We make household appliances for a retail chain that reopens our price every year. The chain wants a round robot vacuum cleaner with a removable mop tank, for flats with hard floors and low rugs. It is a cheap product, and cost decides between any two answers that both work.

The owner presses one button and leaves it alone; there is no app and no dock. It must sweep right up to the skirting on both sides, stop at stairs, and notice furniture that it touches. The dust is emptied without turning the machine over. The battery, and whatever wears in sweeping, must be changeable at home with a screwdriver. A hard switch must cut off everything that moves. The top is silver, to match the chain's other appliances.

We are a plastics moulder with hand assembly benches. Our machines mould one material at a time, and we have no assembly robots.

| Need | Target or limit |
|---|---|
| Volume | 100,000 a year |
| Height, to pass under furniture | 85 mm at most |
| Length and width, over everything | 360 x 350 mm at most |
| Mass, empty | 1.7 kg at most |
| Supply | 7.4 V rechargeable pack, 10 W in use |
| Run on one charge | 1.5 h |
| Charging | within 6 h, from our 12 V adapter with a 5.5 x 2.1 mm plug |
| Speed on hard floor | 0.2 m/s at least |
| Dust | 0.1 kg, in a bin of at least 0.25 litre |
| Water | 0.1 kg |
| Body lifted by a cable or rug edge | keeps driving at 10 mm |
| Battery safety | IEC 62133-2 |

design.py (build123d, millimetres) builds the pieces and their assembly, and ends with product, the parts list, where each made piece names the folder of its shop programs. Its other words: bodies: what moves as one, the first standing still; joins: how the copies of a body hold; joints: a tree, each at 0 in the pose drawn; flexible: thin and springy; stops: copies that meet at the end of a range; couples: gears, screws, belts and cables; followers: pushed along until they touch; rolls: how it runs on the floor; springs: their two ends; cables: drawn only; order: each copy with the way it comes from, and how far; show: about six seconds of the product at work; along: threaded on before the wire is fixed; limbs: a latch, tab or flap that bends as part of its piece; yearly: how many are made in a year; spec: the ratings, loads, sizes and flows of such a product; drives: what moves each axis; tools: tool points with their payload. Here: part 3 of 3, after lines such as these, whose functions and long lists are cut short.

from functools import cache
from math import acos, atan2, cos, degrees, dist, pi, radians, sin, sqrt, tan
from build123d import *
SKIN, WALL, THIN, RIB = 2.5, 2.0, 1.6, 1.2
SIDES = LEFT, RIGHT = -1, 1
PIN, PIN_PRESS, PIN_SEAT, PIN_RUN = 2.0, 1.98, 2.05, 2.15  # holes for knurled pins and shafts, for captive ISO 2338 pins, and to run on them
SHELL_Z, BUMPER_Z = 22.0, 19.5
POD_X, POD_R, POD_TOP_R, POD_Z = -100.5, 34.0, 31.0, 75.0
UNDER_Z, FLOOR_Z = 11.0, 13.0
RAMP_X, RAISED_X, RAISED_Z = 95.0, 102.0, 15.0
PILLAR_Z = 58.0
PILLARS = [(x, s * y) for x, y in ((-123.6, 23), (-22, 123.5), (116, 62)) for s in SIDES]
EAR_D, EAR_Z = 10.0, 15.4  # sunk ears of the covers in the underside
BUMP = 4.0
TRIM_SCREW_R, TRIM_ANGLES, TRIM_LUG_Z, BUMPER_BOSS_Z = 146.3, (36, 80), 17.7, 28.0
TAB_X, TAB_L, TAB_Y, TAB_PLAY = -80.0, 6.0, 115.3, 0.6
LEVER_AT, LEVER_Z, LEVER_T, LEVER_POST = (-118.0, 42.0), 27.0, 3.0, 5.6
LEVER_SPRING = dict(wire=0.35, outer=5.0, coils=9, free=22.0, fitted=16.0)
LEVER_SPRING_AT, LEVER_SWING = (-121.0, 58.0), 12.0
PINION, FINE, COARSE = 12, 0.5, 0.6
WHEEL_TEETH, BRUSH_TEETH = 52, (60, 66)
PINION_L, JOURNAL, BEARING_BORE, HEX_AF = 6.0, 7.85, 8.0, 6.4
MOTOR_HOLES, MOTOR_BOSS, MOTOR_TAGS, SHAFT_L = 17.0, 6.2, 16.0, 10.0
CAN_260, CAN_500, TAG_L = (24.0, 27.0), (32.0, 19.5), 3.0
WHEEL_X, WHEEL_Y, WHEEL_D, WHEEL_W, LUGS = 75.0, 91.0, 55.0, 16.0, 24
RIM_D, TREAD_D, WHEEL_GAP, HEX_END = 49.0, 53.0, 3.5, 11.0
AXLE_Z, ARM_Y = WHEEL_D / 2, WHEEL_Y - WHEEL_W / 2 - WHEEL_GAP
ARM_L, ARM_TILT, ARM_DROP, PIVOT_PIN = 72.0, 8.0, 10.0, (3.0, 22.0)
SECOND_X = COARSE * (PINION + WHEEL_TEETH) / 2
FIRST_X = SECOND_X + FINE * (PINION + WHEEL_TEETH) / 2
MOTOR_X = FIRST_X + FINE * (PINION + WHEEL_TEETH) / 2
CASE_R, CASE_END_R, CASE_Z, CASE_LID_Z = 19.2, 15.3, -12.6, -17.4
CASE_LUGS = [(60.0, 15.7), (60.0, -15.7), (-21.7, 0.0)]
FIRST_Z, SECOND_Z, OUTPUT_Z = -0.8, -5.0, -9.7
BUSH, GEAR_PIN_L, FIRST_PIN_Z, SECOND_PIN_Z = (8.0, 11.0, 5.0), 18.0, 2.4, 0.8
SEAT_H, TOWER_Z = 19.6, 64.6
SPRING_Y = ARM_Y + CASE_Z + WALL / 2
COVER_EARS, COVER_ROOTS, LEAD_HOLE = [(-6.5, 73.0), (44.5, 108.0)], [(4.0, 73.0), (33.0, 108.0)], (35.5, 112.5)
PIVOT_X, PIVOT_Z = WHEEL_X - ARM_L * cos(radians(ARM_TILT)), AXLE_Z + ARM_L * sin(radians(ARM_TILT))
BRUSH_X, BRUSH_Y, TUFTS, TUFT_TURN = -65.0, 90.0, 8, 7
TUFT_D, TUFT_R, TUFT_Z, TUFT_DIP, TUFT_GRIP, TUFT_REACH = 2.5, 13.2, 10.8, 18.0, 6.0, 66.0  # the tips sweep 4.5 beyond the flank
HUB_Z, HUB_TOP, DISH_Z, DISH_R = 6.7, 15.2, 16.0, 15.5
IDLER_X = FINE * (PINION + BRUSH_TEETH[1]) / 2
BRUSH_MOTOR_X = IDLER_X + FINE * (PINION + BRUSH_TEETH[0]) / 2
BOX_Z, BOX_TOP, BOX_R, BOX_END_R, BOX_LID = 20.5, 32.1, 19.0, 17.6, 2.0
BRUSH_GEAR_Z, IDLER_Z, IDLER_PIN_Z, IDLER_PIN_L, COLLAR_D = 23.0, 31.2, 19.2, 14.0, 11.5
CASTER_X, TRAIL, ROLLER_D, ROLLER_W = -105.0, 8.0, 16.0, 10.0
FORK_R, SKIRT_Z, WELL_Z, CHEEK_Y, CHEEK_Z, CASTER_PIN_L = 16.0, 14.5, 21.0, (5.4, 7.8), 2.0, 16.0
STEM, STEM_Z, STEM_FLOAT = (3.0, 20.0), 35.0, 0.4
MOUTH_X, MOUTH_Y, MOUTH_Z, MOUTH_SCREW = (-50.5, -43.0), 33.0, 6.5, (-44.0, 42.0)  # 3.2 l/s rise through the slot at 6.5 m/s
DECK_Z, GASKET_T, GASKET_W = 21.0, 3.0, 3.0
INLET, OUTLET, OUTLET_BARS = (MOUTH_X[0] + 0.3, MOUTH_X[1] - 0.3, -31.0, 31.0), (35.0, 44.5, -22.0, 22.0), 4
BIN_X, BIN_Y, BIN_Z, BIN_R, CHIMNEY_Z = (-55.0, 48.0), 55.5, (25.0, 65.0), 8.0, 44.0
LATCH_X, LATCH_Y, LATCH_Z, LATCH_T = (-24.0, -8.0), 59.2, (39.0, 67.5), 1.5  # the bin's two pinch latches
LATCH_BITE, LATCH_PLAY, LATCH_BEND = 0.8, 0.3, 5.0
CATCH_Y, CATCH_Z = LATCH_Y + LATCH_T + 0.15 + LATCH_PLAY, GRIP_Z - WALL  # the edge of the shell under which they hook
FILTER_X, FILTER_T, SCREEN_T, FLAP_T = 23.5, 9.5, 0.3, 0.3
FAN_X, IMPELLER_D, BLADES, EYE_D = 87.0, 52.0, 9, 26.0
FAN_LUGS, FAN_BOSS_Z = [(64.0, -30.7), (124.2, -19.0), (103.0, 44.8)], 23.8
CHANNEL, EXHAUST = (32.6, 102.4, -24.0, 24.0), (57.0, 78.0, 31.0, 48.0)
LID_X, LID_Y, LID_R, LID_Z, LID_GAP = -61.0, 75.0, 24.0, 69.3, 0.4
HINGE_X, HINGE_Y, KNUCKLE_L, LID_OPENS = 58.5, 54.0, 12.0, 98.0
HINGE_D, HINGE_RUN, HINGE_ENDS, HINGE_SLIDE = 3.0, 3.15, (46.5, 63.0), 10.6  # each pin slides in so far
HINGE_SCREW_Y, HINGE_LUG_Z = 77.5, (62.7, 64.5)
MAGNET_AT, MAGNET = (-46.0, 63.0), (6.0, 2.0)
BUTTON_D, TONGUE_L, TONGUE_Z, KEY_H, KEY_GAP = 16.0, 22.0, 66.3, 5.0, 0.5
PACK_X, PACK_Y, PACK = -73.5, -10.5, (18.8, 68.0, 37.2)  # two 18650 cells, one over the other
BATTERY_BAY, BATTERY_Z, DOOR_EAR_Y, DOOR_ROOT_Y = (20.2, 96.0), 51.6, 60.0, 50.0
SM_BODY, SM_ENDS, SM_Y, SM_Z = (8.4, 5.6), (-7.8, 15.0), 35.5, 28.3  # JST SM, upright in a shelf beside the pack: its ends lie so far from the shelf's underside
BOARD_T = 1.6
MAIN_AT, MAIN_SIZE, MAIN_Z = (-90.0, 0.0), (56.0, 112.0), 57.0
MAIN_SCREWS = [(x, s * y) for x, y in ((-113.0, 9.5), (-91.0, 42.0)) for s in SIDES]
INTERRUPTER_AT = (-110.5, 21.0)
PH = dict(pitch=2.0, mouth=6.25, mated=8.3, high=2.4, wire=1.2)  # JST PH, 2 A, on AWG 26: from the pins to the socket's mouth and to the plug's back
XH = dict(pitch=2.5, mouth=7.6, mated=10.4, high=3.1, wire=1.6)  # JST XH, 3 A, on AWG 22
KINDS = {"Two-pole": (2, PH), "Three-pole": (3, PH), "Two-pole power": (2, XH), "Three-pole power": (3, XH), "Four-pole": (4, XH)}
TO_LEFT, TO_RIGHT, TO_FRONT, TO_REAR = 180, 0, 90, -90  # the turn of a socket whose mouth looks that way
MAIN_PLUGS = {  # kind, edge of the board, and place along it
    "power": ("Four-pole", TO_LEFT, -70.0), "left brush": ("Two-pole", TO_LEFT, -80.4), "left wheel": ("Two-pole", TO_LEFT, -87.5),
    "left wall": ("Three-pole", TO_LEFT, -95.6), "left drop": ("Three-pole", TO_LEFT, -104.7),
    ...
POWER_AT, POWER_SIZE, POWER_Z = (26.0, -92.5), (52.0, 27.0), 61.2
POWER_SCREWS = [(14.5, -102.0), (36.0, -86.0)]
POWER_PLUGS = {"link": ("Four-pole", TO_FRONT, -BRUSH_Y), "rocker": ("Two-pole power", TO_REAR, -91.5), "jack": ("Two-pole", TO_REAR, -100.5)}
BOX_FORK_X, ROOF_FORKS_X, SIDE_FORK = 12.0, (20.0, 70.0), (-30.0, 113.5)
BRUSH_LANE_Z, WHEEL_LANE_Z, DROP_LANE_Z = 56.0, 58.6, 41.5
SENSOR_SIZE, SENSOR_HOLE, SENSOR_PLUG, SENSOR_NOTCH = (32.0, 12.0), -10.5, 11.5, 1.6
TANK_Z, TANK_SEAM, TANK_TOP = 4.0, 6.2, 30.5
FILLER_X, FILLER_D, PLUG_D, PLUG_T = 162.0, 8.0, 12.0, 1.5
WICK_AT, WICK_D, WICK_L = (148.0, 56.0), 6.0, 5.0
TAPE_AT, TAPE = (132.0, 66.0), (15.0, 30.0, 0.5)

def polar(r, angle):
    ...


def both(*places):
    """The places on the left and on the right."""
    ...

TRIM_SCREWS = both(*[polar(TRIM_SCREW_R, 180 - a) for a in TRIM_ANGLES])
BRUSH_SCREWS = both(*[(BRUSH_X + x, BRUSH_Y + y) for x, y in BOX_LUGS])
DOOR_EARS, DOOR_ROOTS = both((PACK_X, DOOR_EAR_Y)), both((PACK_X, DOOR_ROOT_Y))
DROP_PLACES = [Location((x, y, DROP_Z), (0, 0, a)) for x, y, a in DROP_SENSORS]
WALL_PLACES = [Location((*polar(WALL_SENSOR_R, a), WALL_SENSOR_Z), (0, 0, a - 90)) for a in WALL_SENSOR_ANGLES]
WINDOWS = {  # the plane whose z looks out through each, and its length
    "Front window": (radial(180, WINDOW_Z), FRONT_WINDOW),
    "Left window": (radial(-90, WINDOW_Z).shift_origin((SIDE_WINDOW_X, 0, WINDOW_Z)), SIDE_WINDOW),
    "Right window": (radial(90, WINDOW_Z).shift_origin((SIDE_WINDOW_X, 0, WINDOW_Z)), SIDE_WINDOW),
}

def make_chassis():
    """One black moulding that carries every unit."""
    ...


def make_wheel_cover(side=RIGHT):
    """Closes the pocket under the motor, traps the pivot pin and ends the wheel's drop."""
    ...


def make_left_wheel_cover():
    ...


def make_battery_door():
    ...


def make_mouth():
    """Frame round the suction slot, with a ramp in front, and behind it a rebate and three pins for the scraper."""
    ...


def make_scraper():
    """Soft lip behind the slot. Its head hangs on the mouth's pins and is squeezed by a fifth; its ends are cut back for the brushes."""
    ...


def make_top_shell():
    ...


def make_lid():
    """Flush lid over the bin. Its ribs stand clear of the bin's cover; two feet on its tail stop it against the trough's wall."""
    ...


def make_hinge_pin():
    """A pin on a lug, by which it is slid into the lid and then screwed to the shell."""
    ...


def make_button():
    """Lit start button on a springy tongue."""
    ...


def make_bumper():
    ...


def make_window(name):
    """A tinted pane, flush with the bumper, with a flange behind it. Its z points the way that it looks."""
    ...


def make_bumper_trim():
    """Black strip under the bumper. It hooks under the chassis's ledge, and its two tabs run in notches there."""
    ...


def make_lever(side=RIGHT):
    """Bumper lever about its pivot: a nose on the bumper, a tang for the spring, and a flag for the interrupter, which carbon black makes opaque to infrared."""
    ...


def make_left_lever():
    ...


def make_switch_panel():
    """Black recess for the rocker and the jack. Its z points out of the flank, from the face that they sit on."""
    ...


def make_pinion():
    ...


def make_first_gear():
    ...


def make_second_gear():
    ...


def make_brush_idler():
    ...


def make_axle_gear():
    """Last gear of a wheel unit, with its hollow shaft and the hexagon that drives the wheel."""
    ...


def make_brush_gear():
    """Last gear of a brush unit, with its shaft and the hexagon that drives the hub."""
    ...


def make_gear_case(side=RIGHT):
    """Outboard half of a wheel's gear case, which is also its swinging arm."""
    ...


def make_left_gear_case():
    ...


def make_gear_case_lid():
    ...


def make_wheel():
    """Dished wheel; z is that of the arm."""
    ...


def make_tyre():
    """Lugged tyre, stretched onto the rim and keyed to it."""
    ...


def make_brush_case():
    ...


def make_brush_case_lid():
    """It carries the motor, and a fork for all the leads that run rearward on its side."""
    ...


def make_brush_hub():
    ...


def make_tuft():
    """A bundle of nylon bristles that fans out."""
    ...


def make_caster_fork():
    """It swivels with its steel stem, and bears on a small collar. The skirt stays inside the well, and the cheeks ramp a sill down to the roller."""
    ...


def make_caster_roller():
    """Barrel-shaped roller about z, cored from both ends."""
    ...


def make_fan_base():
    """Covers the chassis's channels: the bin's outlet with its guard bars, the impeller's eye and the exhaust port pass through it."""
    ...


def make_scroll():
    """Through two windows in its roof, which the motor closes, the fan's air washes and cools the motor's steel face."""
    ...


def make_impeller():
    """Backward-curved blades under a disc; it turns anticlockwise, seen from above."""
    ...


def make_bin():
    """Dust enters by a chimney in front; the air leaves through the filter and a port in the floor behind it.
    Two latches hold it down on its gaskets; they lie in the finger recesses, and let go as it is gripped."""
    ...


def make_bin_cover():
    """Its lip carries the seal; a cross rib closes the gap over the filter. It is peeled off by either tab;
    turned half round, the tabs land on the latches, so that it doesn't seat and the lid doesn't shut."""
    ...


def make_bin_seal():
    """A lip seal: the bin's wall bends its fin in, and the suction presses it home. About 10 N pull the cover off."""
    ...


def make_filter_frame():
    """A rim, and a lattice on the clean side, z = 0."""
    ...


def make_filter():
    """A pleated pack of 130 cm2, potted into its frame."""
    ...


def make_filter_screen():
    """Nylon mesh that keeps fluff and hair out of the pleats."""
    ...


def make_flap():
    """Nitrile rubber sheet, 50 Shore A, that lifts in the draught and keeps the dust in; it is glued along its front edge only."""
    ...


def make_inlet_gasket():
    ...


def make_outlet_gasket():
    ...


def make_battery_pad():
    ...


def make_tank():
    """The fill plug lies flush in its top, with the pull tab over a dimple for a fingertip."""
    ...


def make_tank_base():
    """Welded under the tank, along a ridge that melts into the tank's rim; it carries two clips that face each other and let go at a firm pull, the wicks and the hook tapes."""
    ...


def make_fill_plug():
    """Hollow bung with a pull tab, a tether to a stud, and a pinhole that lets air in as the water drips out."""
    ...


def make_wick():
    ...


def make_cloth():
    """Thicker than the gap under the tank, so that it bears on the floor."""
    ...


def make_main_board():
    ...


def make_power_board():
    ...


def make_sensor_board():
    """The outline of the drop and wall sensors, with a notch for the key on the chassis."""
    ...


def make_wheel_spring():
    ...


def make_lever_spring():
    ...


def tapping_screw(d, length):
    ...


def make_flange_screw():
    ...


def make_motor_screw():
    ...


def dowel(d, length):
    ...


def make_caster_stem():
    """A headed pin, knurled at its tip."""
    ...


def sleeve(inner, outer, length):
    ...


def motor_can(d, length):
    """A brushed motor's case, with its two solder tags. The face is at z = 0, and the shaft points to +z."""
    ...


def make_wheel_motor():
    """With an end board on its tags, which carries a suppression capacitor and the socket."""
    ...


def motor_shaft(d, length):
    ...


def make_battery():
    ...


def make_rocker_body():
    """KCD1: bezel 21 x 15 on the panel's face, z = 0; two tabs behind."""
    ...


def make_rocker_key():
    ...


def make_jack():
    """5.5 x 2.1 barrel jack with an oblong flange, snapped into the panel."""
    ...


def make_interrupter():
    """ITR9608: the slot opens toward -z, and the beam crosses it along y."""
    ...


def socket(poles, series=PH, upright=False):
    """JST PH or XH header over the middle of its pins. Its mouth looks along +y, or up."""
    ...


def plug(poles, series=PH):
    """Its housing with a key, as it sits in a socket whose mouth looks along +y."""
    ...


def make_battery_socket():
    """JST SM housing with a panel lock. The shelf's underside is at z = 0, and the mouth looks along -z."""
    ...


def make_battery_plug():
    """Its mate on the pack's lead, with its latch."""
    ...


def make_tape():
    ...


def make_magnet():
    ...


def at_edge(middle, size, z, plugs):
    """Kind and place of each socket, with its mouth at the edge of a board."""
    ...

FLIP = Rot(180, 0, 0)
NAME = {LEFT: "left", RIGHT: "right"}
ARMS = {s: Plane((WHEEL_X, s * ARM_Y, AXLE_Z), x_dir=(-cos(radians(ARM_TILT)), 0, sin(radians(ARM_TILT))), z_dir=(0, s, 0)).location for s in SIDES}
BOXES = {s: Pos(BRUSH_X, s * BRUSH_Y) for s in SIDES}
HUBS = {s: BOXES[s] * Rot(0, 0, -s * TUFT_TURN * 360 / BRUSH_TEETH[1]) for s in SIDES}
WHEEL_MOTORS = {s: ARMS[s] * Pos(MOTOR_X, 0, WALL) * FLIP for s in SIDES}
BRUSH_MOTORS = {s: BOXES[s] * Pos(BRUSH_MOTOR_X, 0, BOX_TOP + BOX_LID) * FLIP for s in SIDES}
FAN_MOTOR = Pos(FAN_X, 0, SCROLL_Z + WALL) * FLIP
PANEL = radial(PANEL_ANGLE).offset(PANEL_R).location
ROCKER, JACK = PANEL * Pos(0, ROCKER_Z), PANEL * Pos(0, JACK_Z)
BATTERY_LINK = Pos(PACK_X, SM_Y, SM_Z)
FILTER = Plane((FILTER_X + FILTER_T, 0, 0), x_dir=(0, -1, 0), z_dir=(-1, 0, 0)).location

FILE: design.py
SENSORS = dict(zip(("front drop", "left drop", "right drop", "left wall", "right wall", "front wall"), DROP_PLACES + WALL_PLACES))
SOCKETS = at_edge(MAIN_AT, MAIN_SIZE, MAIN_Z, MAIN_PLUGS) | at_edge(POWER_AT, POWER_SIZE, POWER_Z, POWER_PLUGS)
SOCKETS |= {NAME[s] + " motor": ("Two-pole", ARMS[s] * Pos(MOTOR_X, 0, WALL + CAN_260[1] + BOARD_T) * Rot(0, 0, 90 + 90 * s)) for s in SIDES}
SENSOR_SOCKETS = {name: place * Pos(SENSOR_PLUG, 0, BOARD_T) * Rot(0, 0, 90) for name, place in SENSORS.items()}
SENSOR_PLUGS = {name: place * Rot(0, 0, 180) * Pos(0, 2.4, -0.25) * Rot(90, 0, 0) for name, place in SENSOR_SOCKETS.items()}
PLUGS = {kind: [place for its, place in SOCKETS.values() if its == kind] for kind in KINDS}


def down(places, z):
    return [Pos(x, y, z) for x, y in places]


def up(places, z):
    return [Pos(x, y, z) * FLIP for x, y in places]


SCREWS = {  # 2.6 x 8, by what they hold
    "mouth": up(both(MOUTH_SCREW), UNDER_Z - WALL),
    "sensors": [place * Pos(SENSOR_HOLE, 0, BOARD_T) for place in SENSORS.values()],
    "fan": down(FAN_LUGS, FAN_BOSS_Z + WALL),
    "covers": up(both(*COVER_EARS), EAR_Z - WALL),
    "main": down(MAIN_SCREWS, MAIN_Z + BOARD_T),
    "power": down(POWER_SCREWS, POWER_Z + BOARD_T),
    "shell": up(PILLARS, PILLAR_Z - 3),
    "trim": up(TRIM_SCREWS, TRIM_LUG_Z),
    "door": up(DOOR_EARS, EAR_Z - WALL),
    "brushes": up([(BRUSH_X, s * BRUSH_Y) for s in SIDES], HUB_Z),
    "wheels": [ARMS[s] * Pos(0, 0, HEX_END + WALL) for s in SIDES],
}

if __name__ == "__main__":
    screw, long_screw, small_screw = tapping_screw(2.6, 8), tapping_screw(2.6, 10), tapping_screw(2.2, 6.5)
    can, shaft, flat_can, short_shaft = motor_can(*CAN_260), motor_shaft(*CAN_260), motor_can(*CAN_500), motor_shaft(*CAN_500)
    motor_screw, flange_screw, magnet, tape = make_motor_screw(), make_flange_screw(), make_magnet(), make_tape()
    gear_pin, bush, interrupter = dowel(PIN, GEAR_PIN_L), sleeve(*BUSH), make_interrupter()
    sockets, plugs, upright_socket = {kind: socket(*KINDS[kind]) for kind in KINDS}, {kind: plug(*KINDS[kind]) for kind in KINDS}, socket(3, upright=True)
    assembly = Compound(children=[
        Location() * make_chassis(),  # Chassis-1
        Location() * make_top_shell(),  # Top shell-1
        Location() * make_lid(),  # Lid-1
        *[Pos(HINGE_X, 0) * Rot(0, 0, 90 - 90 * s) * make_hinge_pin() for s in SIDES],  # Hinge pin
        *[Pos(x, y, z) * magnet for z in (LID_Z - 2.7, LID_Z - 0.5) for x, y in both(MAGNET_AT)],  # Magnet
        Pos(POD_X, 0) * make_button(),  # Start button-1
        Location() * make_bumper(),  # Bumper-1
        Location() * make_bumper_trim(),  # Bumper trim-1
        WINDOWS["Front window"][0].location * make_window("Front window"),  # Front window-1
        WINDOWS["Left window"][0].location * make_window("Left window"),  # Left window-1
        WINDOWS["Right window"][0].location * make_window("Right window"),  # Right window-1
        Pos(LEVER_AT[0], -LEVER_AT[1]) * make_left_lever(),  # Left lever-1
        Pos(*LEVER_AT) * make_lever(),  # Right lever-1
        *[Pos(x, y, LEVER_Z + LEVER_T / 2) * Rot(0, 90, 0) * make_lever_spring() for x, y in both(LEVER_SPRING_AT)],  # Lever spring
        PANEL * make_switch_panel(),  # Switch panel-1
        ROCKER * make_rocker_body(),  # Rocker switch-1
        ROCKER * make_rocker_key(),  # Rocker key-1
        JACK * make_jack(),  # Charging jack-1
        ARMS[LEFT] * make_left_gear_case(),  # Left gear case-1
        ARMS[RIGHT] * make_gear_case(),  # Right gear case-1
        *[ARMS[s] * make_gear_case_lid() for s in SIDES],  # Gear case lid
        *[WHEEL_MOTORS[s] * make_wheel_motor() for s in SIDES],  # Wheel motor
        *[WHEEL_MOTORS[s] * shaft for s in SIDES],  # Wheel motor shaft
        *[ARMS[s] * Pos(MOTOR_X, 0, -0.5 - PINION_L) * make_pinion() for s in SIDES],  # Pinion
        *[ARMS[s] * Pos(FIRST_X, 0, FIRST_Z) * FLIP * make_first_gear() for s in SIDES],  # First gear
        *[ARMS[s] * Pos(SECOND_X, 0, SECOND_Z) * FLIP * make_second_gear() for s in SIDES],  # Second gear
        *[ARMS[s] * make_axle_gear() for s in SIDES],  # Axle gear
        *[ARMS[s] * Pos(x, 0, z) * FLIP * gear_pin for x, z in ((FIRST_X, FIRST_PIN_Z), (SECOND_X, SECOND_PIN_Z)) for s in SIDES],  # Gear pin
        *[ARMS[s] * Pos(0, 0, WALL) * FLIP * bush for s in SIDES],  # Axle bush
        *[ARMS[s] * Pos(ARM_L, 0, (CASE_Z - PIVOT_PIN[1]) / 2) * dowel(*PIVOT_PIN) for s in SIDES],  # Pivot pin
        *[ARMS[s] * make_wheel() for s in SIDES],  # Wheel
        *[ARMS[s] * make_tyre() for s in SIDES],  # Tyre
        *[Pos(WHEEL_X, s * SPRING_Y, AXLE_Z + SEAT_H) * make_wheel_spring() for s in SIDES],  # Wheel spring
        Location() * make_left_wheel_cover(),  # Left wheel cover-1
        Location() * make_wheel_cover(),  # Right wheel cover-1
        *[BOXES[s] * make_brush_case() for s in SIDES],  # Brush case
        *[BOXES[s] * make_brush_case_lid() for s in SIDES],  # Brush case lid
        *[BRUSH_MOTORS[s] * flat_can for s in SIDES],  # Brush motor
        *[BRUSH_MOTORS[s] * short_shaft for s in SIDES],  # Brush motor shaft
        *[BOXES[s] * Pos(BRUSH_MOTOR_X, 0, BOX_TOP - 0.5 - PINION_L) * make_pinion() for s in SIDES],  # Pinion
        *[BOXES[s] * Pos(IDLER_X, 0, IDLER_Z) * FLIP * make_brush_idler() for s in SIDES],  # Brush cluster gear
        *[BOXES[s] * Pos(IDLER_X, 0, IDLER_PIN_Z) * dowel(PIN, IDLER_PIN_L) for s in SIDES],  # Cluster pin
        *[HUBS[s] * make_brush_gear() for s in SIDES],  # Brush gear
        *[HUBS[s] * make_brush_hub() for s in SIDES],  # Brush hub
        *[HUBS[s] * Rot(0, 0, 360 / TUFTS * k) * make_tuft() for s in SIDES for k in range(TUFTS)],  # Bristle tuft
        Pos(CASTER_X, 0) * make_caster_fork(),  # Caster fork-1
        Pos(CASTER_X, 0, STEM_Z + STEM_FLOAT) * make_caster_stem(),  # Caster stem-1
        Pos(CASTER_X + TRAIL, 0, ROLLER_D / 2) * Rot(90, 0, 0) * make_caster_roller(),  # Caster roller-1
        Pos(CASTER_X + TRAIL, CASTER_PIN_L / 2, ROLLER_D / 2) * Rot(90, 0, 0) * dowel(PIN, CASTER_PIN_L),  # Caster pin-1
        Location() * make_mouth(),  # Suction mouth-1
        Location() * make_scraper(),  # Scraper-1
        Pos(FAN_X, 0) * make_fan_base(),  # Fan base-1
        Pos(FAN_X, 0) * make_scroll(),  # Fan scroll-1
        Pos(FAN_X, 0) * make_impeller(),  # Impeller-1
        FAN_MOTOR * can,  # Fan motor-1
        FAN_MOTOR * shaft,  # Fan motor shaft-1
        Pos(0, 0, DECK_Z + WALL) * make_inlet_gasket(),  # Inlet gasket-1
        Pos(0, 0, DECK_Z + WALL) * make_outlet_gasket(),  # Outlet gasket-1
        Location() * make_bin(),  # Dust bin-1
        Location() * make_bin_cover(),  # Bin cover-1
        Location() * make_bin_seal(),  # Bin seal-1
        Pos(0, 0, CHIMNEY_Z) * make_flap(),  # Inlet flap-1
        FILTER * make_filter_frame(),  # Filter frame-1
        FILTER * Pos(0, 0, THIN) * make_filter(),  # Filter-1
        FILTER * Pos(0, 0, FILTER_T - SCREEN_T) * make_filter_screen(),  # Filter screen-1
        Pos(PACK_X, PACK_Y, FLOOR_Z) * make_battery(),  # Battery-1
        BATTERY_LINK * make_battery_socket(),  # Battery socket-1
        BATTERY_LINK * make_battery_plug(),  # Battery plug-1
        Pos(PACK_X, PACK_Y, BATTERY_Z - 2) * make_battery_pad(),  # Battery pad-1
        Location() * make_battery_door(),  # Battery door-1
        Pos(*MAIN_AT, MAIN_Z) * make_main_board(),  # Main board-1
        *[Pos(x, y, MAIN_Z) * interrupter for x, y in both(INTERRUPTER_AT)],  # Interrupter
        Pos(*POWER_AT, POWER_Z) * make_power_board(),  # Power board-1
        *[place * make_sensor_board() for place in DROP_PLACES],  # Drop sensor board
        *[place * make_sensor_board() for place in WALL_PLACES],  # Wall sensor board
        *[place * sockets["Two-pole"] for place in PLUGS["Two-pole"]],  # Two-pole socket
        *[place * sockets["Three-pole"] for place in PLUGS["Three-pole"]],  # Three-pole socket
        *[place * sockets["Two-pole power"] for place in PLUGS["Two-pole power"]],  # Two-pole power socket
        *[place * sockets["Three-pole power"] for place in PLUGS["Three-pole power"]],  # Three-pole power socket
        *[place * sockets["Four-pole"] for place in PLUGS["Four-pole"]],  # Four-pole socket
        *[place * upright_socket for place in SENSOR_SOCKETS.values()],  # Sensor socket
        *[place * plugs["Two-pole"] for place in PLUGS["Two-pole"]],  # Two-pole plug
        *[place * plugs["Three-pole"] for place in PLUGS["Three-pole"]],  # Three-pole plug
        *[place * plugs["Two-pole power"] for place in PLUGS["Two-pole power"]],  # Two-pole power plug
        *[place * plugs["Three-pole power"] for place in PLUGS["Three-pole power"]],  # Three-pole power plug
        *[place * plugs["Four-pole"] for place in PLUGS["Four-pole"]],  # Four-pole plug
        *[place * plugs["Three-pole"] for place in SENSOR_PLUGS.values()],  # Sensor plug
        Location() * make_tank(),  # Water tank-1
        Location() * make_tank_base(),  # Tank base-1
        Pos(FILLER_X, 0, TANK_TOP - PLUG_T) * make_fill_plug(),  # Fill plug-1
        *[place * make_wick() for place in down(both(WICK_AT), TANK_Z)],  # Wick
        *[place * tape for place in down(both(TAPE_AT), TANK_Z + TAPE[2])],  # Hook tape
        *[place * tape for place in down(both(TAPE_AT), TANK_Z)],  # Loop tape
        Location() * make_cloth(),  # Mop cloth-1
        *[place * screw for places in SCREWS.values() for place in places],  # Screw

        *[place * long_screw for place in down(BRUSH_SCREWS, BOX_TOP + BOX_LID)],  # Long screw
        *[ARMS[s] * place * small_screw for s in SIDES for place in up(CASE_LUGS, CASE_Z - WALL)],  # Small screw
        Pos(POD_X, TONGUE_L, TONGUE_Z) * FLIP * small_screw,  # Small screw-7
        *[place * small_screw for place in up(both((HINGE_X, HINGE_SCREW_Y)), HINGE_LUG_Z[0])],  # Small screw
        *[place * flange_screw for place in down(both(LEVER_AT), LEVER_Z + LEVER_T + 0.3)],  # Flange screw
        *[m * Pos(0, k * MOTOR_HOLES / 2, t) * motor_screw for m, t in [*((WHEEL_MOTORS[s], WALL) for s in SIDES), *((BRUSH_MOTORS[s], BOX_LID) for s in SIDES), (FAN_MOTOR, WALL)] for k in SIDES],  # Motor screw
    ])


# Leads


def at(place, x=0.0, y=0.0, z=0.0):
    return [round(v, 3) for v in (place * Pos(x, y, z)).position]


def lead(d, finish, corners, bodies=()):
    """A lead along straight runs with rounded corners. Its last points may lie on moving bodies."""
    p = [Vector(c) for c in corners]
    ways = [(b - a).normalized() for a, b in zip(p, p[1:])]
    points = [(p[0], ways[0])]
    for corner, before, after in zip(p[1:], ways, ways[1:]):
        back = 3.3 * d * tan(radians(before.get_angle(after)) / 2) + 0.1
        points += [(corner - before * back, before), (corner + after * back, after)]
    points.append((p[-1], ways[-1]))
    on = ["frame"] * (len(points) - len(bodies)) + list(bodies)
    return {"d": d, "finish": finish + " plastic", "through": [[b, [round(v, 2) for v in q], [round(v, 3) for v in w]] for b, (q, w) in zip(on, points)]}


def ribbon(colours, corners, first_row, last_row, series=PH):
    """Wires side by side along straight runs, mitred at the corners, from one row of pins to another, with half a twist where that needs it."""
    p = [Vector(c) for c in corners]
    ways = [(b - a).normalized() for a, b in zip(p, p[1:])]
    row, offsets = Vector(first_row), [Vector(first_row)]
    for before, after in zip(ways, ways[1:]):
        mitre = row - before * (row.dot(before + after) / before.dot(before + after))
        offsets.append(mitre)
        row = mitre - after * mitre.dot(after)
    twisted, row = row.dot(Vector(last_row)) < 0, Vector(last_row)
    offsets[-1:] = [row - after * (row.dot(before + after) / after.dot(before + after)), row]
    if twisted:
        p.insert(-2, (p[-3] + p[-2]) / 2)
        offsets.insert(-2, before.cross(offsets[-3]).normalized())
    return [lead(series["wire"], colour, [q + o * series["pitch"] * (k - (len(colours) - 1) / 2) for q, o in zip(p, offsets)]) for k, colour in enumerate(colours)]


def from_plug(name, pin=0.0, run=0.0):
    """The back of a plug, so many pitches from its middle, and a place so far straight out from it."""
    kind, place = SOCKETS[name]
    series = KINDS[kind][1]
    return [at(place, pin * series["pitch"], series["mated"] + out, series["high"]) for out in (0, run)]


def tag(motor, can, k, y=0.0, out=TAG_L / 2):
    return at(motor, k * MOTOR_TAGS / 2, y, -can[1] - out)


def leads():
    thin, thick, out = PH["wire"], XH["wire"], []
    z, high = MAIN_Z + BOARD_T + XH["high"], POWER_Z + BOARD_T + XH["high"]
    for k in SIDES:
        colour = {k: "red", -k: "black"}  # by the side that plus is on
        for s in SIDES:
            # Rearward through the fork on the brush unit. The wheel's lead hangs in a loop, on which its plug comes out of the pocket
            start, lane = from_plug(NAME[s] + " wheel", -s * k / 2, 8), s * (BRUSH_Y + k)
            hole, end = (LEAD_HOLE[0] + k, s * (LEAD_HOLE[1] + 0.7 * k)), from_plug(NAME[s] + " motor", -s * k / 2, 7.5 + k)
            way = [(start[1][0], lane, WHEEL_LANE_Z), (-18 - k / 2, lane, WHEEL_LANE_Z), (-4 - k / 2, hole[1], z + 1), (*hole, z + 1), (*hole, 48), (hole[0], *end[1][1:])]
            out.append(lead(thin, colour[1], [*start, *way, *end[::-1]], [NAME[s] + " arm"] * 5))
            start, lane = from_plug(NAME[s] + " brush", -s * k / 2, 8), s * (BRUSH_Y + 2.2 * k)
            end = tag(BRUSH_MOTORS[s], CAN_500, k, -s * k, TAG_L - 0.6)
            out.append(lead(thin, colour[-s], [*start, (start[1][0], lane, BRUSH_LANE_Z), (end[0] - 5, lane, BRUSH_LANE_Z), end]))
        start, end, lane = from_plug("fan", -k / 2)[0], tag(FAN_MOTOR, CAN_260, k, -1), k * XH["pitch"] / 2
        out.append(lead(thick, colour[-1], [start, (start[0], BRUSH_Y + lane, z), (FAN_X + lane, BRUSH_Y + lane, z), (FAN_X + lane, 45, z), (end[0], 20, end[2]), end]))
        end = at(ROCKER, 3.5 * k, 2.4, -15)
        start = from_plug("rocker", k / 2, 14 - 1.25 * k)
        out.append(lead(thick, "red", [*start, (start[1][0], -115 + 1.5 * k, high), (end[0], end[1], high), end]))
        end, side, over = at(JACK, 3.75 * k, 0, -13.5), at(JACK, 11.5 * k, 0, -13.5), at(JACK, 11.5 * k, 0, 2 * k - 16)
        start = from_plug("jack", k / 2, 7 - k)
        out.append(lead(thin, colour[-1], [*start, (start[1][0], -110, high - 2.7 - k), (*over[:2], high - 5.7 - 2 * k), side, end]))
    start, link = from_plug("power")[0], from_plug("link", 0, 14)
    out += ribbon(("red", "orange", "black", "white"), [start, (start[0], -BRUSH_Y, z), (-40, -BRUSH_Y, z), link[1], link[0]], X, Y, XH)
    start, top = from_plug("battery", 0, 15), at(BATTERY_LINK, z=SM_ENDS[1])
    out += ribbon(("black", "white", "red"), [*start, (PACK_X, start[1][1], top[2] + 7), (PACK_X, SM_Y, top[2] + 7), top], X, AHEAD, XH)
    low = FLOOR_Z + 1.5
    out += ribbon(("red", "white", "black"), [(PACK_X, PACK_Y + PACK[1] / 2, low), (PACK_X, SM_Y, low), at(BATTERY_LINK, z=SM_ENDS[0])], X, X, XH)
    routes = {"front drop": (12, [(-132, -34, DROP_LANE_Z), (-132, -21, DROP_LANE_Z)]), "front wall": (11, [(-136.5, 21, z)])}
    for s in SIDES:
        routes[NAME[s] + " drop"] = 21, [(-88, s * 100, DROP_LANE_Z), (-74, s * SIDE_FORK[1], DROP_LANE_Z), (-16, s * SIDE_FORK[1], DROP_LANE_Z)]
        routes[NAME[s] + " wall"] = 45, []
    for name, (run, way) in routes.items():
        end, drop = at(SENSOR_PLUGS[name], 0, PH["mated"], PH["high"]), name.endswith("drop")
        corners = [*from_plug(name, 0, run), *way, (end[0], end[1], DROP_LANE_Z if drop else z), end]
        out += ribbon(("black", "yellow" if drop else "purple", "red"), corners, toward(SOCKETS[name][1], 1, 0, 0), toward(SENSOR_PLUGS[name], -1, 0, 0))
    return out


# Order of assembly

X, Y, Z = [1, 0, 0], [0, 1, 0], [0, 0, 1]
BELOW, AHEAD = [0, 0, -1], [-1, 0, 0]
NUMBER = {LEFT: 1, RIGHT: 2}


def copies(name, first, last=None):
    return [f"{name}-{n}" for n in range(first, (last or first) + 1)]


def screws(job):
    before = sum(len(SCREWS[j]) for j in list(SCREWS)[: list(SCREWS).index(job)])
    return copies("Screw", before + 1, before + len(SCREWS[job]))


def connector(name, part):
    kind, place = SOCKETS[name]
    return f"{kind} {part}-{[p is place for p in PLUGS[kind]].index(True) + 1}"


def put(what, way=None, travel=25):
    step = {"put": [what] if isinstance(what, str) else what}
    return step | {"from": [round(v, 4) for v in way], "travel": travel} if way is not None else step


def group(name, steps, way, travel):
    return [{"group": name, "steps": steps}, put("@" + name, way, travel)]


def toward(place, x, y, z):
    return list((place * Pos(x, y, z)).position - place.position)


def case_of(s):
    return f"{NAME[s].title()} gear case-1"


def wheel_unit(s):
    n, out, back = NUMBER[s], [0, s, 0], [0, -s, 0]
    return group(NAME[s] + " wheel unit", [
        put(case_of(s)), put([f"Axle bush-{n}", f"Gear pin-{n}", f"Gear pin-{n + 2}"], back),
        put([f"Wheel motor-{n}", f"Wheel motor shaft-{n}"], out), put(copies("Motor screw", 2 * n - 1, 2 * n), back),
        put(f"Pinion-{n}", back), put(f"First gear-{n}", back), put(f"Second gear-{n}", back), put(f"Axle gear-{n}", back, 35),
        put(f"Gear case lid-{n}", back), put(copies("Small screw", 3 * n - 2, 3 * n), back), put(f"Pivot pin-{n}", back),
        *group(NAME[s] + " wheel", [put(f"Wheel-{n}"), put(f"Tyre-{n}", out)], out, 25), put(screws("wheels")[n - 1], out),
        put(connector(NAME[s] + " motor", "socket"), out), put(connector(NAME[s] + " motor", "plug"), toward(SOCKETS[NAME[s] + " motor"][1], 0, 1, 0), 10),
    ], BELOW, 60)


def brush_unit(s):
    n = NUMBER[s]
    lid = [put(f"Brush case lid-{n}"), put([f"Brush motor-{n}", f"Brush motor shaft-{n}"], Z), put(copies("Motor screw", 2 * n + 3, 2 * n + 4), BELOW), put(f"Pinion-{n + 2}", BELOW)]
    return group(NAME[s] + " brush unit", [
        put(f"Brush case-{n}"), put(f"Cluster pin-{n}", Z), put(f"Brush gear-{n}", Z, 30), put(f"Brush cluster gear-{n}", Z), *group(NAME[s] + " brush motor", lid, Z, 25),
    ], Z, 65)


def tufts(s):
    return copies("Bristle tuft", TUFTS * (NUMBER[s] - 1) + 1, TUFTS * NUMBER[s])


def brush(s):
    ways = [toward(HUBS[s] * Rot(0, 0, 360 / TUFTS * k), cos(radians(TUFT_DIP)), 0, -sin(radians(TUFT_DIP))) for k in range(TUFTS)]
    return group(NAME[s] + " brush", [put(f"Brush hub-{NUMBER[s]}"), *(put(tuft, way, 10) for tuft, way in zip(tufts(s), ways))], BELOW, 20)


SENSOR_BOARDS = copies("Drop sensor board", 1, 3) + copies("Wall sensor board", 1, 3)
OUT_OF_PANEL = toward(PANEL, 0, 0, 1)
ORDER = [
    put("Chassis-1"),
    *group("caster", [put("Caster fork-1"), put("Caster roller-1", BELOW), put("Caster pin-1", Y)], BELOW, 35), put("Caster stem-1", Z),
    *group("mouth", [put("Suction mouth-1"), put("Scraper-1", Z)], BELOW, 15), put(screws("mouth"), BELOW),
    *(step for k, name in enumerate(SENSORS) for step in group(name + " sensor", [put(SENSOR_BOARDS[k]), put(f"Sensor socket-{k + 1}", Z)], Z, 50)), put(screws("sensors"), Z),
    put("Fan base-1", Z, 50),
    *group("fan", [put("Fan scroll-1"), put(["Fan motor-1", "Fan motor shaft-1"], Z), put(copies("Motor screw", 9, 10), BELOW), put("Impeller-1", BELOW)], Z, 50), put(screws("fan"), Z),
    put(["Inlet gasket-1", "Outlet gasket-1"], Z, 50),
    *brush_unit(LEFT), *brush_unit(RIGHT), put(copies("Long screw", 1, 6), Z),
    put(copies("Wheel spring", 1, 2), BELOW, 60), *wheel_unit(LEFT), *wheel_unit(RIGHT),
    put(["Left wheel cover-1", "Right wheel cover-1"], BELOW, 40), put(screws("covers"), BELOW),
    *(step for s in SIDES for step in group(NAME[s] + " lever", [put(f"{NAME[s].title()} lever-1"), put(f"Lever spring-{NUMBER[s]}", X)], Z, 45)), put(copies("Flange screw", 1, 2), Z),
    put("Battery socket-1", Z, 15),
    *group("main board", [put("Main board-1"), put([connector(name, "socket") for name in MAIN_PLUGS], Z), put(copies("Interrupter", 1, 2), BELOW)], Z, 30), put(screws("main"), Z),
    *group("power board", [put("Power board-1"), put([connector(name, "socket") for name in POWER_PLUGS], Z)], Z, 20), put(screws("power"), Z),
    *group("switch panel", [put("Switch panel-1"), put(["Rocker switch-1", "Rocker key-1"], OUT_OF_PANEL, 30), put("Charging jack-1", OUT_OF_PANEL, 30)], Z, 50),
    *(put([connector(name, "plug") for name, (_, its, _) in plugs.items() if its == edge], [*polar(1, edge + 90), 0], 10)
      for plugs, edges in ((MAIN_PLUGS, (TO_LEFT, TO_RIGHT, TO_FRONT)), (POWER_PLUGS, (TO_FRONT, TO_REAR))) for edge in edges),
    put(copies("Sensor plug", 1, len(SENSORS)), Z, 10),
    *group("bin", [put("Dust bin-1"), put("Inlet flap-1", Z), *group("filter", [put("Filter frame-1"), put("Filter-1", AHEAD), put("Filter screen-1", AHEAD)], Z, 45), *group("cover", [put("Bin cover-1"), put("Bin seal-1", BELOW)], Z, 25)], Z, 45),
    *group("top", [
        put("Top shell-1"), put(copies("Magnet", 1, 2), Z), put("Start button-1", BELOW), put("Small screw-7", BELOW),
        *group("lid", [put("Lid-1"), put(copies("Magnet", 3, 4), BELOW)], Z, 15),
        *({"put": [f"Hinge pin-{NUMBER[s]}"], "path": [[0, s * HINGE_SLIDE, 0], [0, 0, -20]]} for s in SIDES), put(copies("Small screw", 8, 9), BELOW),
    ], Z, 50), put(screws("shell"), BELOW, 55),
    *group("bumper", [put("Bumper-1"), *(put(name + "-1", -plane.z_dir, 15) for name, (plane, _) in WINDOWS.items())], AHEAD, 160),
    put("Bumper trim-1", BELOW, 20), put(screws("trim"), BELOW),
    put("Battery pad-1", BELOW, 45), put("Battery-1", BELOW, 45), put("Battery plug-1", BELOW, 25), put("Battery door-1", BELOW, 15), put(screws("door"), BELOW),
    *brush(LEFT), *brush(RIGHT), put(screws("brushes"), BELOW),
    *group("tank", [put("Tank base-1"), put(copies("Wick", 1, 2), BELOW), put("Water tank-1", Z), put("Fill plug-1", Z), put(copies("Hook tape", 1, 2), BELOW)], BELOW, 30),
    *group("cloth", [put("Mop cloth-1"), put(copies("Loop tape", 1, 2), Z)], BELOW, 10),
]


# Pieces, bodies and joints

SILVER, BLACK, WHITE, TINTED, BLUE = "#a9aaa8 paint", "#1c1c1c plastic", "#eeeadf plastic", "#38363e plastic", "#26289a plastic"
MADE = {
    "Chassis": ("ABS", BLACK), "Top shell": ("ABS", SILVER), "Lid": ("ABS", SILVER), "Hinge pin": ("acetal (POM)", BLACK), "Start button": ("PC", "#d8dadc plastic"),
    "Bumper": ("ABS", SILVER), "Bumper trim": ("ABS", BLACK), **{name: ("PC", TINTED) for name in WINDOWS},
    "Left lever": ("acetal (POM)", BLACK), "Right lever": ("acetal (POM)", BLACK), "Lever spring": ("spring steel", "steel"), "Switch panel": ("ABS", "#2c2c2e plastic"),
    "Left gear case": ("ABS", BLACK), "Right gear case": ("ABS", BLACK), "Gear case lid": ("acetal (POM)", BLACK),
    "Pinion": ("acetal (POM)", WHITE), "First gear": ("PA6", WHITE), "Second gear": ("acetal (POM)", WHITE), "Axle gear": ("PA6", WHITE),
    "Wheel": ("ABS", BLACK), "Tyre": ("TPE", "black rubber"), "Wheel spring": ("spring steel", "steel"), "Left wheel cover": ("ABS", BLACK), "Right wheel cover": ("ABS", BLACK),
    "Brush case": ("PA6", BLACK), "Brush case lid": ("PA6", BLACK), "Brush cluster gear": ("PA6", WHITE), "Brush gear": ("acetal (POM)", WHITE), "Brush hub": ("PP", BLACK),
    "Caster fork": ("acetal (POM)", BLACK), "Caster roller": ("PA6", BLACK), "Suction mouth": ("ABS", BLACK), "Scraper": ("TPE", "black rubber"),
    "Fan base": ("ABS", BLACK), "Fan scroll": ("ABS", BLACK), "Impeller": ("ABS", WHITE), "Inlet gasket": ("foam", "dark grey foam"), "Outlet gasket": ("foam", "dark grey foam"),
    "Dust bin": ("ABS", "clear"), "Bin cover": ("ABS", "clear"), "Bin seal": ("rubber", "grey rubber"), "Inlet flap": ("rubber", "grey rubber"), "Filter frame": ("ABS", WHITE), "Filter screen": ("fabric", "grey fabric"),
    "Battery pad": ("foam", "dark grey foam"), "Battery door": ("ABS", BLACK),
    "Main board": ("FR4", "green plastic"), "Power board": ("FR4", "green plastic"), "Drop sensor board": ("FR4", "green plastic"), "Wall sensor board": ("FR4", "green plastic"),
    "Water tank": ("ABS", BLUE), "Tank base": ("ABS", BLUE), "Fill plug": ("silicone", "#8f9fd8 plastic"), "Wick": ("felt", "white felt"), "Mop cloth": ("fabric", "#7fd0f2 fabric"),
}
MOTOR_THREADS = [{"male": False, "d": 2, "pitch": 0.4, "from": [0, k * MOTOR_HOLES / 2, 0], "to": [0, k * MOTOR_HOLES / 2, -3.5]} for k in SIDES]


def bought(name, material, finish, grams, **more):
    return {"bought": name, "material": material, "finish": finish, "grams": grams, **more}


def motor(piece, name, grams):
    return {piece: bought(name, "steel", "zinc steel", grams - 1, threads=MOTOR_THREADS), piece + " shaft": bought(name, "steel", "steel", 0.8)}


def mated(piece, name):
    return {piece + " socket": bought(name, "PA6", "white plastic", 0.4), piece + " plug": bought(name, "PA6", "white plastic", 0.2)}


BOUGHT = {
    **motor("Wheel motor", "brushed DC motor 260, 7.4 V 1.5 W, 7500 rpm, knurled shaft, end board with capacitor", 32),
    **motor("Brush motor", "brushed DC motor 500, 7.4 V 0.7 W, 4300 rpm, knurled shaft", 45),
    **motor("Fan motor", "brushed DC motor 260, 7.4 V 5 W, 12000 rpm, knurled shaft", 36),
    "Battery": bought("lithium-ion battery pack, two 18650 cells, 7.4 V 2200 mAh, with protection board and thermistor", "steel", "#2f6fc0 plastic", 98),
    "Rocker switch": bought("rocker switch KCD1, 6 A", "PA6", "#202022 plastic", 3), "Rocker key": bought("rocker switch KCD1, 6 A", "PA6", "#3a3a3c plastic", 1),
    "Charging jack": bought("snap-in DC jack 5.5 x 2.1, 2 A", "PA6", "#303032 plastic", 2),
    "Interrupter": bought("slotted photo-interrupter ITR9608", "PC", "black plastic", 0.7),
    **mated("Two-pole", "connector JST PH, 2 poles, side entry, 2 A"), **mated("Three-pole", "connector JST PH, 3 poles, side entry, 2 A"),
    **mated("Two-pole power", "connector JST XH, 2 poles, side entry, 3 A"), **mated("Three-pole power", "connector JST XH, 3 poles, side entry, 3 A"),
    **mated("Four-pole", "connector JST XH, 4 poles, side entry, 3 A"), **mated("Sensor", "connector JST PH, 3 poles, top entry, 2 A"),
    **{"Battery " + half: bought("wire-to-wire connector JST SM, 3 poles, panel lock, 3 A", "PA6", "black plastic", 0.6) for half in ("socket", "plug")},
    "Filter": bought("pleated filter pack, class E10, 7 deep", "felt", "white felt", 2),
    "Bristle tuft": bought("tuft of nylon bristles 0.2 x 60", "PA6", "#555555 plastic", 0.3, flexible=True),
    "Axle bush": bought("sintered bronze bush 8 x 11 x 5", "bronze", "bronze", 1.5),
    "Hook tape": bought("hook-and-loop tape 15 wide", "PA6", "white fabric", 0.2), "Loop tape": bought("hook-and-loop tape 15 wide", "PA6", "white fabric", 0.2),
    "Flange screw": bought("flange-head tapping screw 2.6 x 8", "steel", "zinc steel", 0.7, threads=[{"male": True, "d": 2.6, "pitch": -1.17, "from": [0, 0, 0], "to": [0, 0, -8]}]),
    "Screw": {"bought": "TAPPING 2.6x8"}, "Long screw": {"bought": "TAPPING 2.6x10"}, "Small screw": {"bought": "TAPPING 2.2x6.5"}, "Motor screw": {"bought": "ISO7045 M2x4"},
    "Gear pin": {"bought": "ISO2338 2x18"}, "Cluster pin": {"bought": "ISO2338 2x14"}, "Pivot pin": {"bought": "ISO2338 3x22"},
    "Caster stem": bought("headed knurled steel pin 3 x 20", "steel", "steel", 1.3), "Caster pin": bought("knurled steel pin 2 x 16", "steel", "steel", 0.4), "Magnet": {"bought": "MAGNET 6x2"},
}
BODIES = {
    "frame": ["Chassis-1"],
    "bumper": ["Bumper-1", "Bumper trim-1", *(name + "-1" for name in WINDOWS), *screws("trim")],
    "lid": ["Lid-1", *copies("Magnet", 3, 4)],
    "bin": ["Dust bin-1", "Bin cover-1", "Bin seal-1", "Inlet flap-1", "Filter frame-1", "Filter-1", "Filter screen-1"],
    "caster": ["Caster fork-1", "Caster pin-1", "Caster stem-1"], "roller": ["Caster roller-1"],
    "fan": ["Impeller-1", "Fan motor shaft-1"], "rocker": ["Rocker key-1"],
}
# The motor screws carry a locking patch, which their name doesn't say
JOINS = [
    *([pane, "Bumper-1", "glue"] for pane in BODIES["bumper"][2:5]),
    *([magnet, "Top shell-1", "glue"] for magnet in copies("Magnet", 1, 2)), *([magnet, "Lid-1", "glue"] for magnet in copies("Magnet", 3, 4)),
    ["Rocker switch-1", "Switch panel-1", "snap"], ["Charging jack-1", "Switch panel-1", "snap"], ["Battery socket-1", "Chassis-1", "snap"],
    ["Caster pin-1", "Caster fork-1", "press"], ["Caster stem-1", "Caster fork-1", "press"], ["Impeller-1", "Fan motor shaft-1", "press"],
    ["Inlet gasket-1", "Chassis-1", "glue"], ["Outlet gasket-1", "Fan base-1", "glue"], ["Battery pad-1", "Chassis-1", "glue"],
    ["Bin seal-1", "Bin cover-1", "glue"], ["Bin seal-1", "Dust bin-1", "press"], ["Inlet flap-1", "Dust bin-1", "glue"], ["Filter-1", "Filter frame-1", "glue"], ["Filter screen-1", "Filter frame-1", "glue"],
    *([connector(name, "socket"), "Main board-1" if name in MAIN_PLUGS else "Power board-1", "solder"] for name in MAIN_PLUGS | POWER_PLUGS),
    *([f"Sensor socket-{k + 1}", board, "solder"] for k, board in enumerate(SENSOR_BOARDS)),
    *([fork, "Main board-1", "solder"] for fork in copies("Interrupter", 1, 2)),
    ["Water tank-1", "Tank base-1", "weld"], ["Tank base-1", "Chassis-1", "snap"], ["Fill plug-1", "Water tank-1", "press"],
    *([wick, "Tank base-1", "press"] for wick in copies("Wick", 1, 2)),
    *([tape, "Tank base-1", "glue"] for tape in copies("Hook tape", 1, 2)), *([tape, "Mop cloth-1", "sew"] for tape in copies("Loop tape", 1, 2)),
]


def hinge(name, on, place, axis, **more):
    return {"name": name, "type": "hinge", "on": on, "moves": name, "at": list(place), "axis": axis, **more}


def pinched(angle):
    return {NAME[s] + " bin latch": angle for s in SIDES}


JOINTS = [
    # Struck on one side, the bumper also yaws by about a degree in its play, and trips only that side's lever
    {"name": "bumper", "type": "slide", "on": "frame", "moves": "bumper", "at": [TAB_X, 0, SHELL_Z], "axis": X, "range": [0, BUMP]},
    hinge("lid", "frame", (HINGE_X, 0, LID_Z), Y, range=[0, LID_OPENS], holds_by="hand"),
    # Seated, the bin is held by its two latches; with them pinched, it is lifted by hand
    {"name": "bin", "type": "slide", "on": "frame", "moves": "bin", "at": [0, 0, BIN_Z[0]], "axis": Z, "range": [0, 55], "comes_out": True, "holds_by": "hand", "after": {"lid": LID_OPENS, **pinched(LATCH_BEND)}},
    hinge("caster", "frame", (CASTER_X, 0, WELL_Z), Z), hinge("roller", "caster", (CASTER_X + TRAIL, 0, ROLLER_D / 2), [0, -1, 0]),
    hinge("fan", "frame", at(FAN_MOTOR), Z),
    hinge("rocker", "frame", at(ROCKER), Z, range=[0, 27.5], holds_by=["Rocker key-1", "Rocker switch-1"]),
]
STOPS = [{"joint": "bumper", "at": end, "between": ["Bumper trim-1", "Chassis-1"]} for end in (0, BUMP)]
STOPS += [{"joint": "lid", "at": end, "between": ["Lid-1", "Top shell-1"]} for end in (0, LID_OPENS)]
STOPS += [{"joint": "bin", "at": 0, "between": ["Dust bin-1", "Chassis-1"]}]
LIMBS = [
    {"name": "start key", "of": "Start button-1", "box": [[-BUTTON_D, -BUTTON_D, MAIN_Z], [BUTTON_D, TONGUE_L - 4, POD_Z + 1]], "at": [POD_X, TONGUE_L - 4, TONGUE_Z + RIB / 2], "axis": X, "range": [0, 1.5]},
    {"name": "inlet flap", "of": "Inlet flap-1", "box": [[INLET[0], -BIN_Y, -1], [0, BIN_Y, 1]], "at": [INLET[0], 0, CHIMNEY_Z + FLAP_T / 2], "axis": [0, -1, 0], "range": [0, 60]},
]
COUPLES, FOLLOWERS, SPRINGS = [], [], []
DRIVES = [{"joint": "fan", "by": ["Fan motor-1", "Fan motor shaft-1"], "rated": 0.0026, "peak": 0.01, "speed": 12000 * 6, "brake": False}]
for s in SIDES:
    n, side, axle = NUMBER[s], NAME[s] + " ", [0, -1, 0]
    lever, cover = f"{NAME[s].title()} lever-1", f"{NAME[s].title()} wheel cover-1"
    wheel_train = [("wheel", f"Axle gear-{n}", 0, WHEEL_TEETH), ("second gear", f"Second gear-{n}", SECOND_X, WHEEL_TEETH), ("first gear", f"First gear-{n}", FIRST_X, WHEEL_TEETH), ("wheel rotor", f"Pinion-{n}", MOTOR_X, 0)]
    brush_train = [("brush", f"Brush gear-{n}", 0, BRUSH_TEETH[1]), ("brush cluster", f"Brush cluster gear-{n}", IDLER_X, BRUSH_TEETH[0]), ("brush rotor", f"Pinion-{n + 2}", BRUSH_MOTOR_X, 0)]
    BODIES[side + "arm"] = [case_of(s), f"Gear case lid-{n}", f"Wheel motor-{n}", f"Axle bush-{n}", f"Gear pin-{n}", f"Gear pin-{n + 2}", f"Pivot pin-{n}", *copies("Motor screw", 2 * n - 1, 2 * n), *copies("Small screw", 3 * n - 2, 3 * n)]
    BODIES[side + "arm"] += [connector(side + "motor", part) for part in ("socket", "plug")]
    JOINTS.append(hinge(side + "arm", "frame", (PIVOT_X, s * SPRING_Y, PIVOT_Z), Y, range=[0, ARM_DROP], holds_by="load", lifted=True))
    for train, on, place, axis in ((wheel_train, side + "arm", ARMS[s], axle), (brush_train, "frame", BOXES[s] * Pos(0, 0, BRUSH_GEAR_Z), [0, 0, s])):
        for name, gear, x, _ in train:
            BODIES[side + name] = [gear]
            JOINTS.append(hinge(side + name, on, at(place, x), axis))
        COUPLES += [{"follows": side + b[0], "drive": side + a[0], "ratio": -a[3] / PINION, "between": [b[1], a[1]]} for a, b in zip(train, train[1:])]
    BODIES[side + "wheel"] += [f"Wheel-{n}", f"Tyre-{n}", screws("wheels")[n - 1]]
    BODIES[side + "brush"] += [f"Brush hub-{n}", *tufts(s), screws("brushes")[n - 1]]
    BODIES[side + "wheel rotor"].append(f"Wheel motor shaft-{n}")
    BODIES[side + "brush rotor"].append(f"Brush motor shaft-{n}")
    BODIES[side + "lever"] = [lever]
    JOINTS.append(hinge(side + "lever", "frame", (LEVER_AT[0], s * LEVER_AT[1], LEVER_Z), [0, 0, -s], range=[0, LEVER_SWING]))
    FOLLOWERS.append({"joint": side + "lever", "between": [lever, "Bumper-1"], "toward": -1})
    STOPS += [{"joint": side + "arm", "at": 0, "between": [case_of(s), "Chassis-1"]}, {"joint": side + "arm", "at": ARM_DROP, "between": [case_of(s), cover]}]
    seat = [LEVER_SPRING_AT[0], s * LEVER_SPRING_AT[1], LEVER_Z + LEVER_T / 2]
    SPRINGS += [
        {"copy": f"Wheel spring-{n}", "from": ["frame", [WHEEL_X, s * SPRING_Y, TOWER_Z]], "to": [side + "arm", [WHEEL_X, s * SPRING_Y, AXLE_Z + SEAT_H]]},
        {"copy": f"Lever spring-{n}", "from": ["frame", [seat[0] + LEVER_SPRING["fitted"], *seat[1:]]], "to": [side + "lever", seat]},
    ]
    y0, y1 = sorted((s * (LATCH_Y - 1), s * (CATCH_Y + 2)))
    box, root = [[LATCH_X[0] - 1, y0, LATCH_Z[0] + 0.6], [LATCH_X[1] + 1, y1, LATCH_Z[1] + 1]], [sum(LATCH_X) / 2, s * (LATCH_Y + LATCH_T / 2), LATCH_Z[0] + 0.6]
    LIMBS.append({"name": side + "bin latch", "of": "Dust bin-1", "box": box, "at": root, "axis": [s, 0, 0], "range": [0, LATCH_BEND]})
    JOINS += [[f"Axle bush-{n}", case_of(s), "press"], [connector(side + "motor", "socket"), f"Wheel motor-{n}", "solder"]]
    JOINS += [[tuft, f"Brush hub-{n}", "press"] for tuft in tufts(s)]  # each is folded round a wire anchor that bites into the hub
    JOINS += [[f"Pinion-{n}", f"Wheel motor shaft-{n}", "press"], [f"Pinion-{n + 2}", f"Brush motor shaft-{n}", "press"], [f"Tyre-{n}", f"Wheel-{n}", "press"]]
    DRIVES += [
        {"joint": side + "wheel", "by": [f"Wheel motor-{n}", f"Wheel motor shaft-{n}"], "rated": 0.06, "peak": 0.15, "speed": round(7500 * 6 * (PINION / WHEEL_TEETH) ** 3), "brake": False},
        {"joint": side + "brush", "by": [f"Brush motor-{n}", f"Brush motor shaft-{n}"], "rated": 0.02, "peak": 0.06, "speed": round(4300 * 6 * PINION**2 / BRUSH_TEETH[0] / BRUSH_TEETH[1]), "brake": False},
    ]


def cleaning(roll, turns, **more):
    return {"roll": roll, "left brush": 360 * turns, "right brush": 360 * turns, "fan": 1080 * turns, **more}


product = {
    "name": "Robot vacuum cleaner with mop tank",
    "yearly": 100000,
    "pieces": {name: {"folder": name.lower().replace(" ", "_"), "material": material, "finish": finish} | ({"flexible": True} if name == "Inlet flap" else {}) for name, (material, finish) in MADE.items()} | BOUGHT,
    "bodies": BODIES, "joins": JOINS, "joints": JOINTS, "stops": STOPS, "limbs": LIMBS, "couples": COUPLES, "followers": FOLLOWERS, "springs": SPRINGS, "drives": DRIVES,
    "rolls": {"along": AHEAD, "wheels": [["left wheel", "Tyre-1"], ["right wheel", "Tyre-2"], ["roller", "Caster roller-1"]]},
    "tools": [{"on": "Dust bin-1", "at": [0, 0, BIN_Z[0]], "payload_kg": 0.1}, {"on": "Water tank-1", "at": [FILLER_X - 12, 0, RAISED_Z], "payload_kg": 0.1}],
    # Rails. BAT: the pack, 7.4 V, 1.4 A running, 2.2 A when both wheels jam, and 2.8 A for the moment in which the fan starts, alone;
    #   by three AWG 22 wires (plus, thermistor, minus) and 3 A plugs that fit no other socket, to a 3 A fuse beside its socket on the main board.
    #   FUSED: by the four-wire link (AWG 22, 3 A) to the power board and the rocker.
    #   VSW: back from the rocker by the same link; it feeds all but the charger, so the rocker is the stop switch.
    #   VIN: 12 V, 0.4 A from the mains adapter, by the jack, a 1 A fuse and a clamp to the CN3702 charger on the power board. Rocker on or off, it charges
    #   FUSED at 0.5 A to 8.4 V, precharges a flat pack, ends the charge, and waits while the thermistor (the link's fourth wire) says too hot or too cold.
    #   +3V3: MCP1703A on VSW, 0.12 A at most. IR: +3V3 behind a switch that the controller pulses. Asleep, the robot takes about 30 uA.
    # Wheel motors, 0.2 A each and 0.6 A at the limit: the two bridges of a DRV8848, by two wires each, through the pockets' roofs to a plug on the motor.
    # Brush motors, 0.1 A each, and fan motor, 0.7 A and 2.7 A stalled (AWG 22, 3 A plug): an AO3400A and a flywheel diode each, by two wires each.
    #   Each wheel, the two brushes and the fan have a shunt, by which the controller cuts a jammed motor.
    # Three drop and three wall sensors, 12 mA each in pulses: IR, an ADC input and ground, by three wires each. Only the difference between lamp on
    #   and lamp off counts as floor, so that daylight, a broken lead or a lifted robot all read as a drop.
    # Two bumper interrupters, start key, its lamp and the buzzer: on the main board. There are no brakes and no encoders.
    "cables": leads(),
    "order": ORDER,
    "show": [
        {"move": cleaning(300, 3) | {"inlet flap": 35}, "seconds": 1.8, "steady": True},
        {"move": cleaning(304, 3.5, bumper=BUMP), "seconds": 0.3},
        {"move": cleaning(200, 5, bumper=0, caster=180), "seconds": 0.9},
        {"move": cleaning(320, 7, caster=360), "seconds": 1},
        {"move": {"lid": LID_OPENS, "inlet flap": 0}, "seconds": 0.7}, {"move": pinched(LATCH_BEND), "seconds": 0.2}, {"move": {"bin": 55}, "seconds": 0.5},
        {"move": {"bin": 0}, "seconds": 0.5}, {"move": pinched(0), "seconds": 0.1}, {"move": {"lid": 0}, "seconds": 0.6},
    ],
    "spec": {
        "size": [323, 303, 75], "grams": 1500, "volts": 7.4, "watts": 10, "run_hours": 1.5,
        "flows": [{"of": "air", "bar": 0.007, "in": [sum(MOUTH_X) / 2, 0, UNDER_Z + 1], "out": [(EXHAUST[0] + EXHAUST[1]) / 2, (EXHAUST[2] + EXHAUST[3]) / 2, FLOOR_Z + 2]}],
    },
}
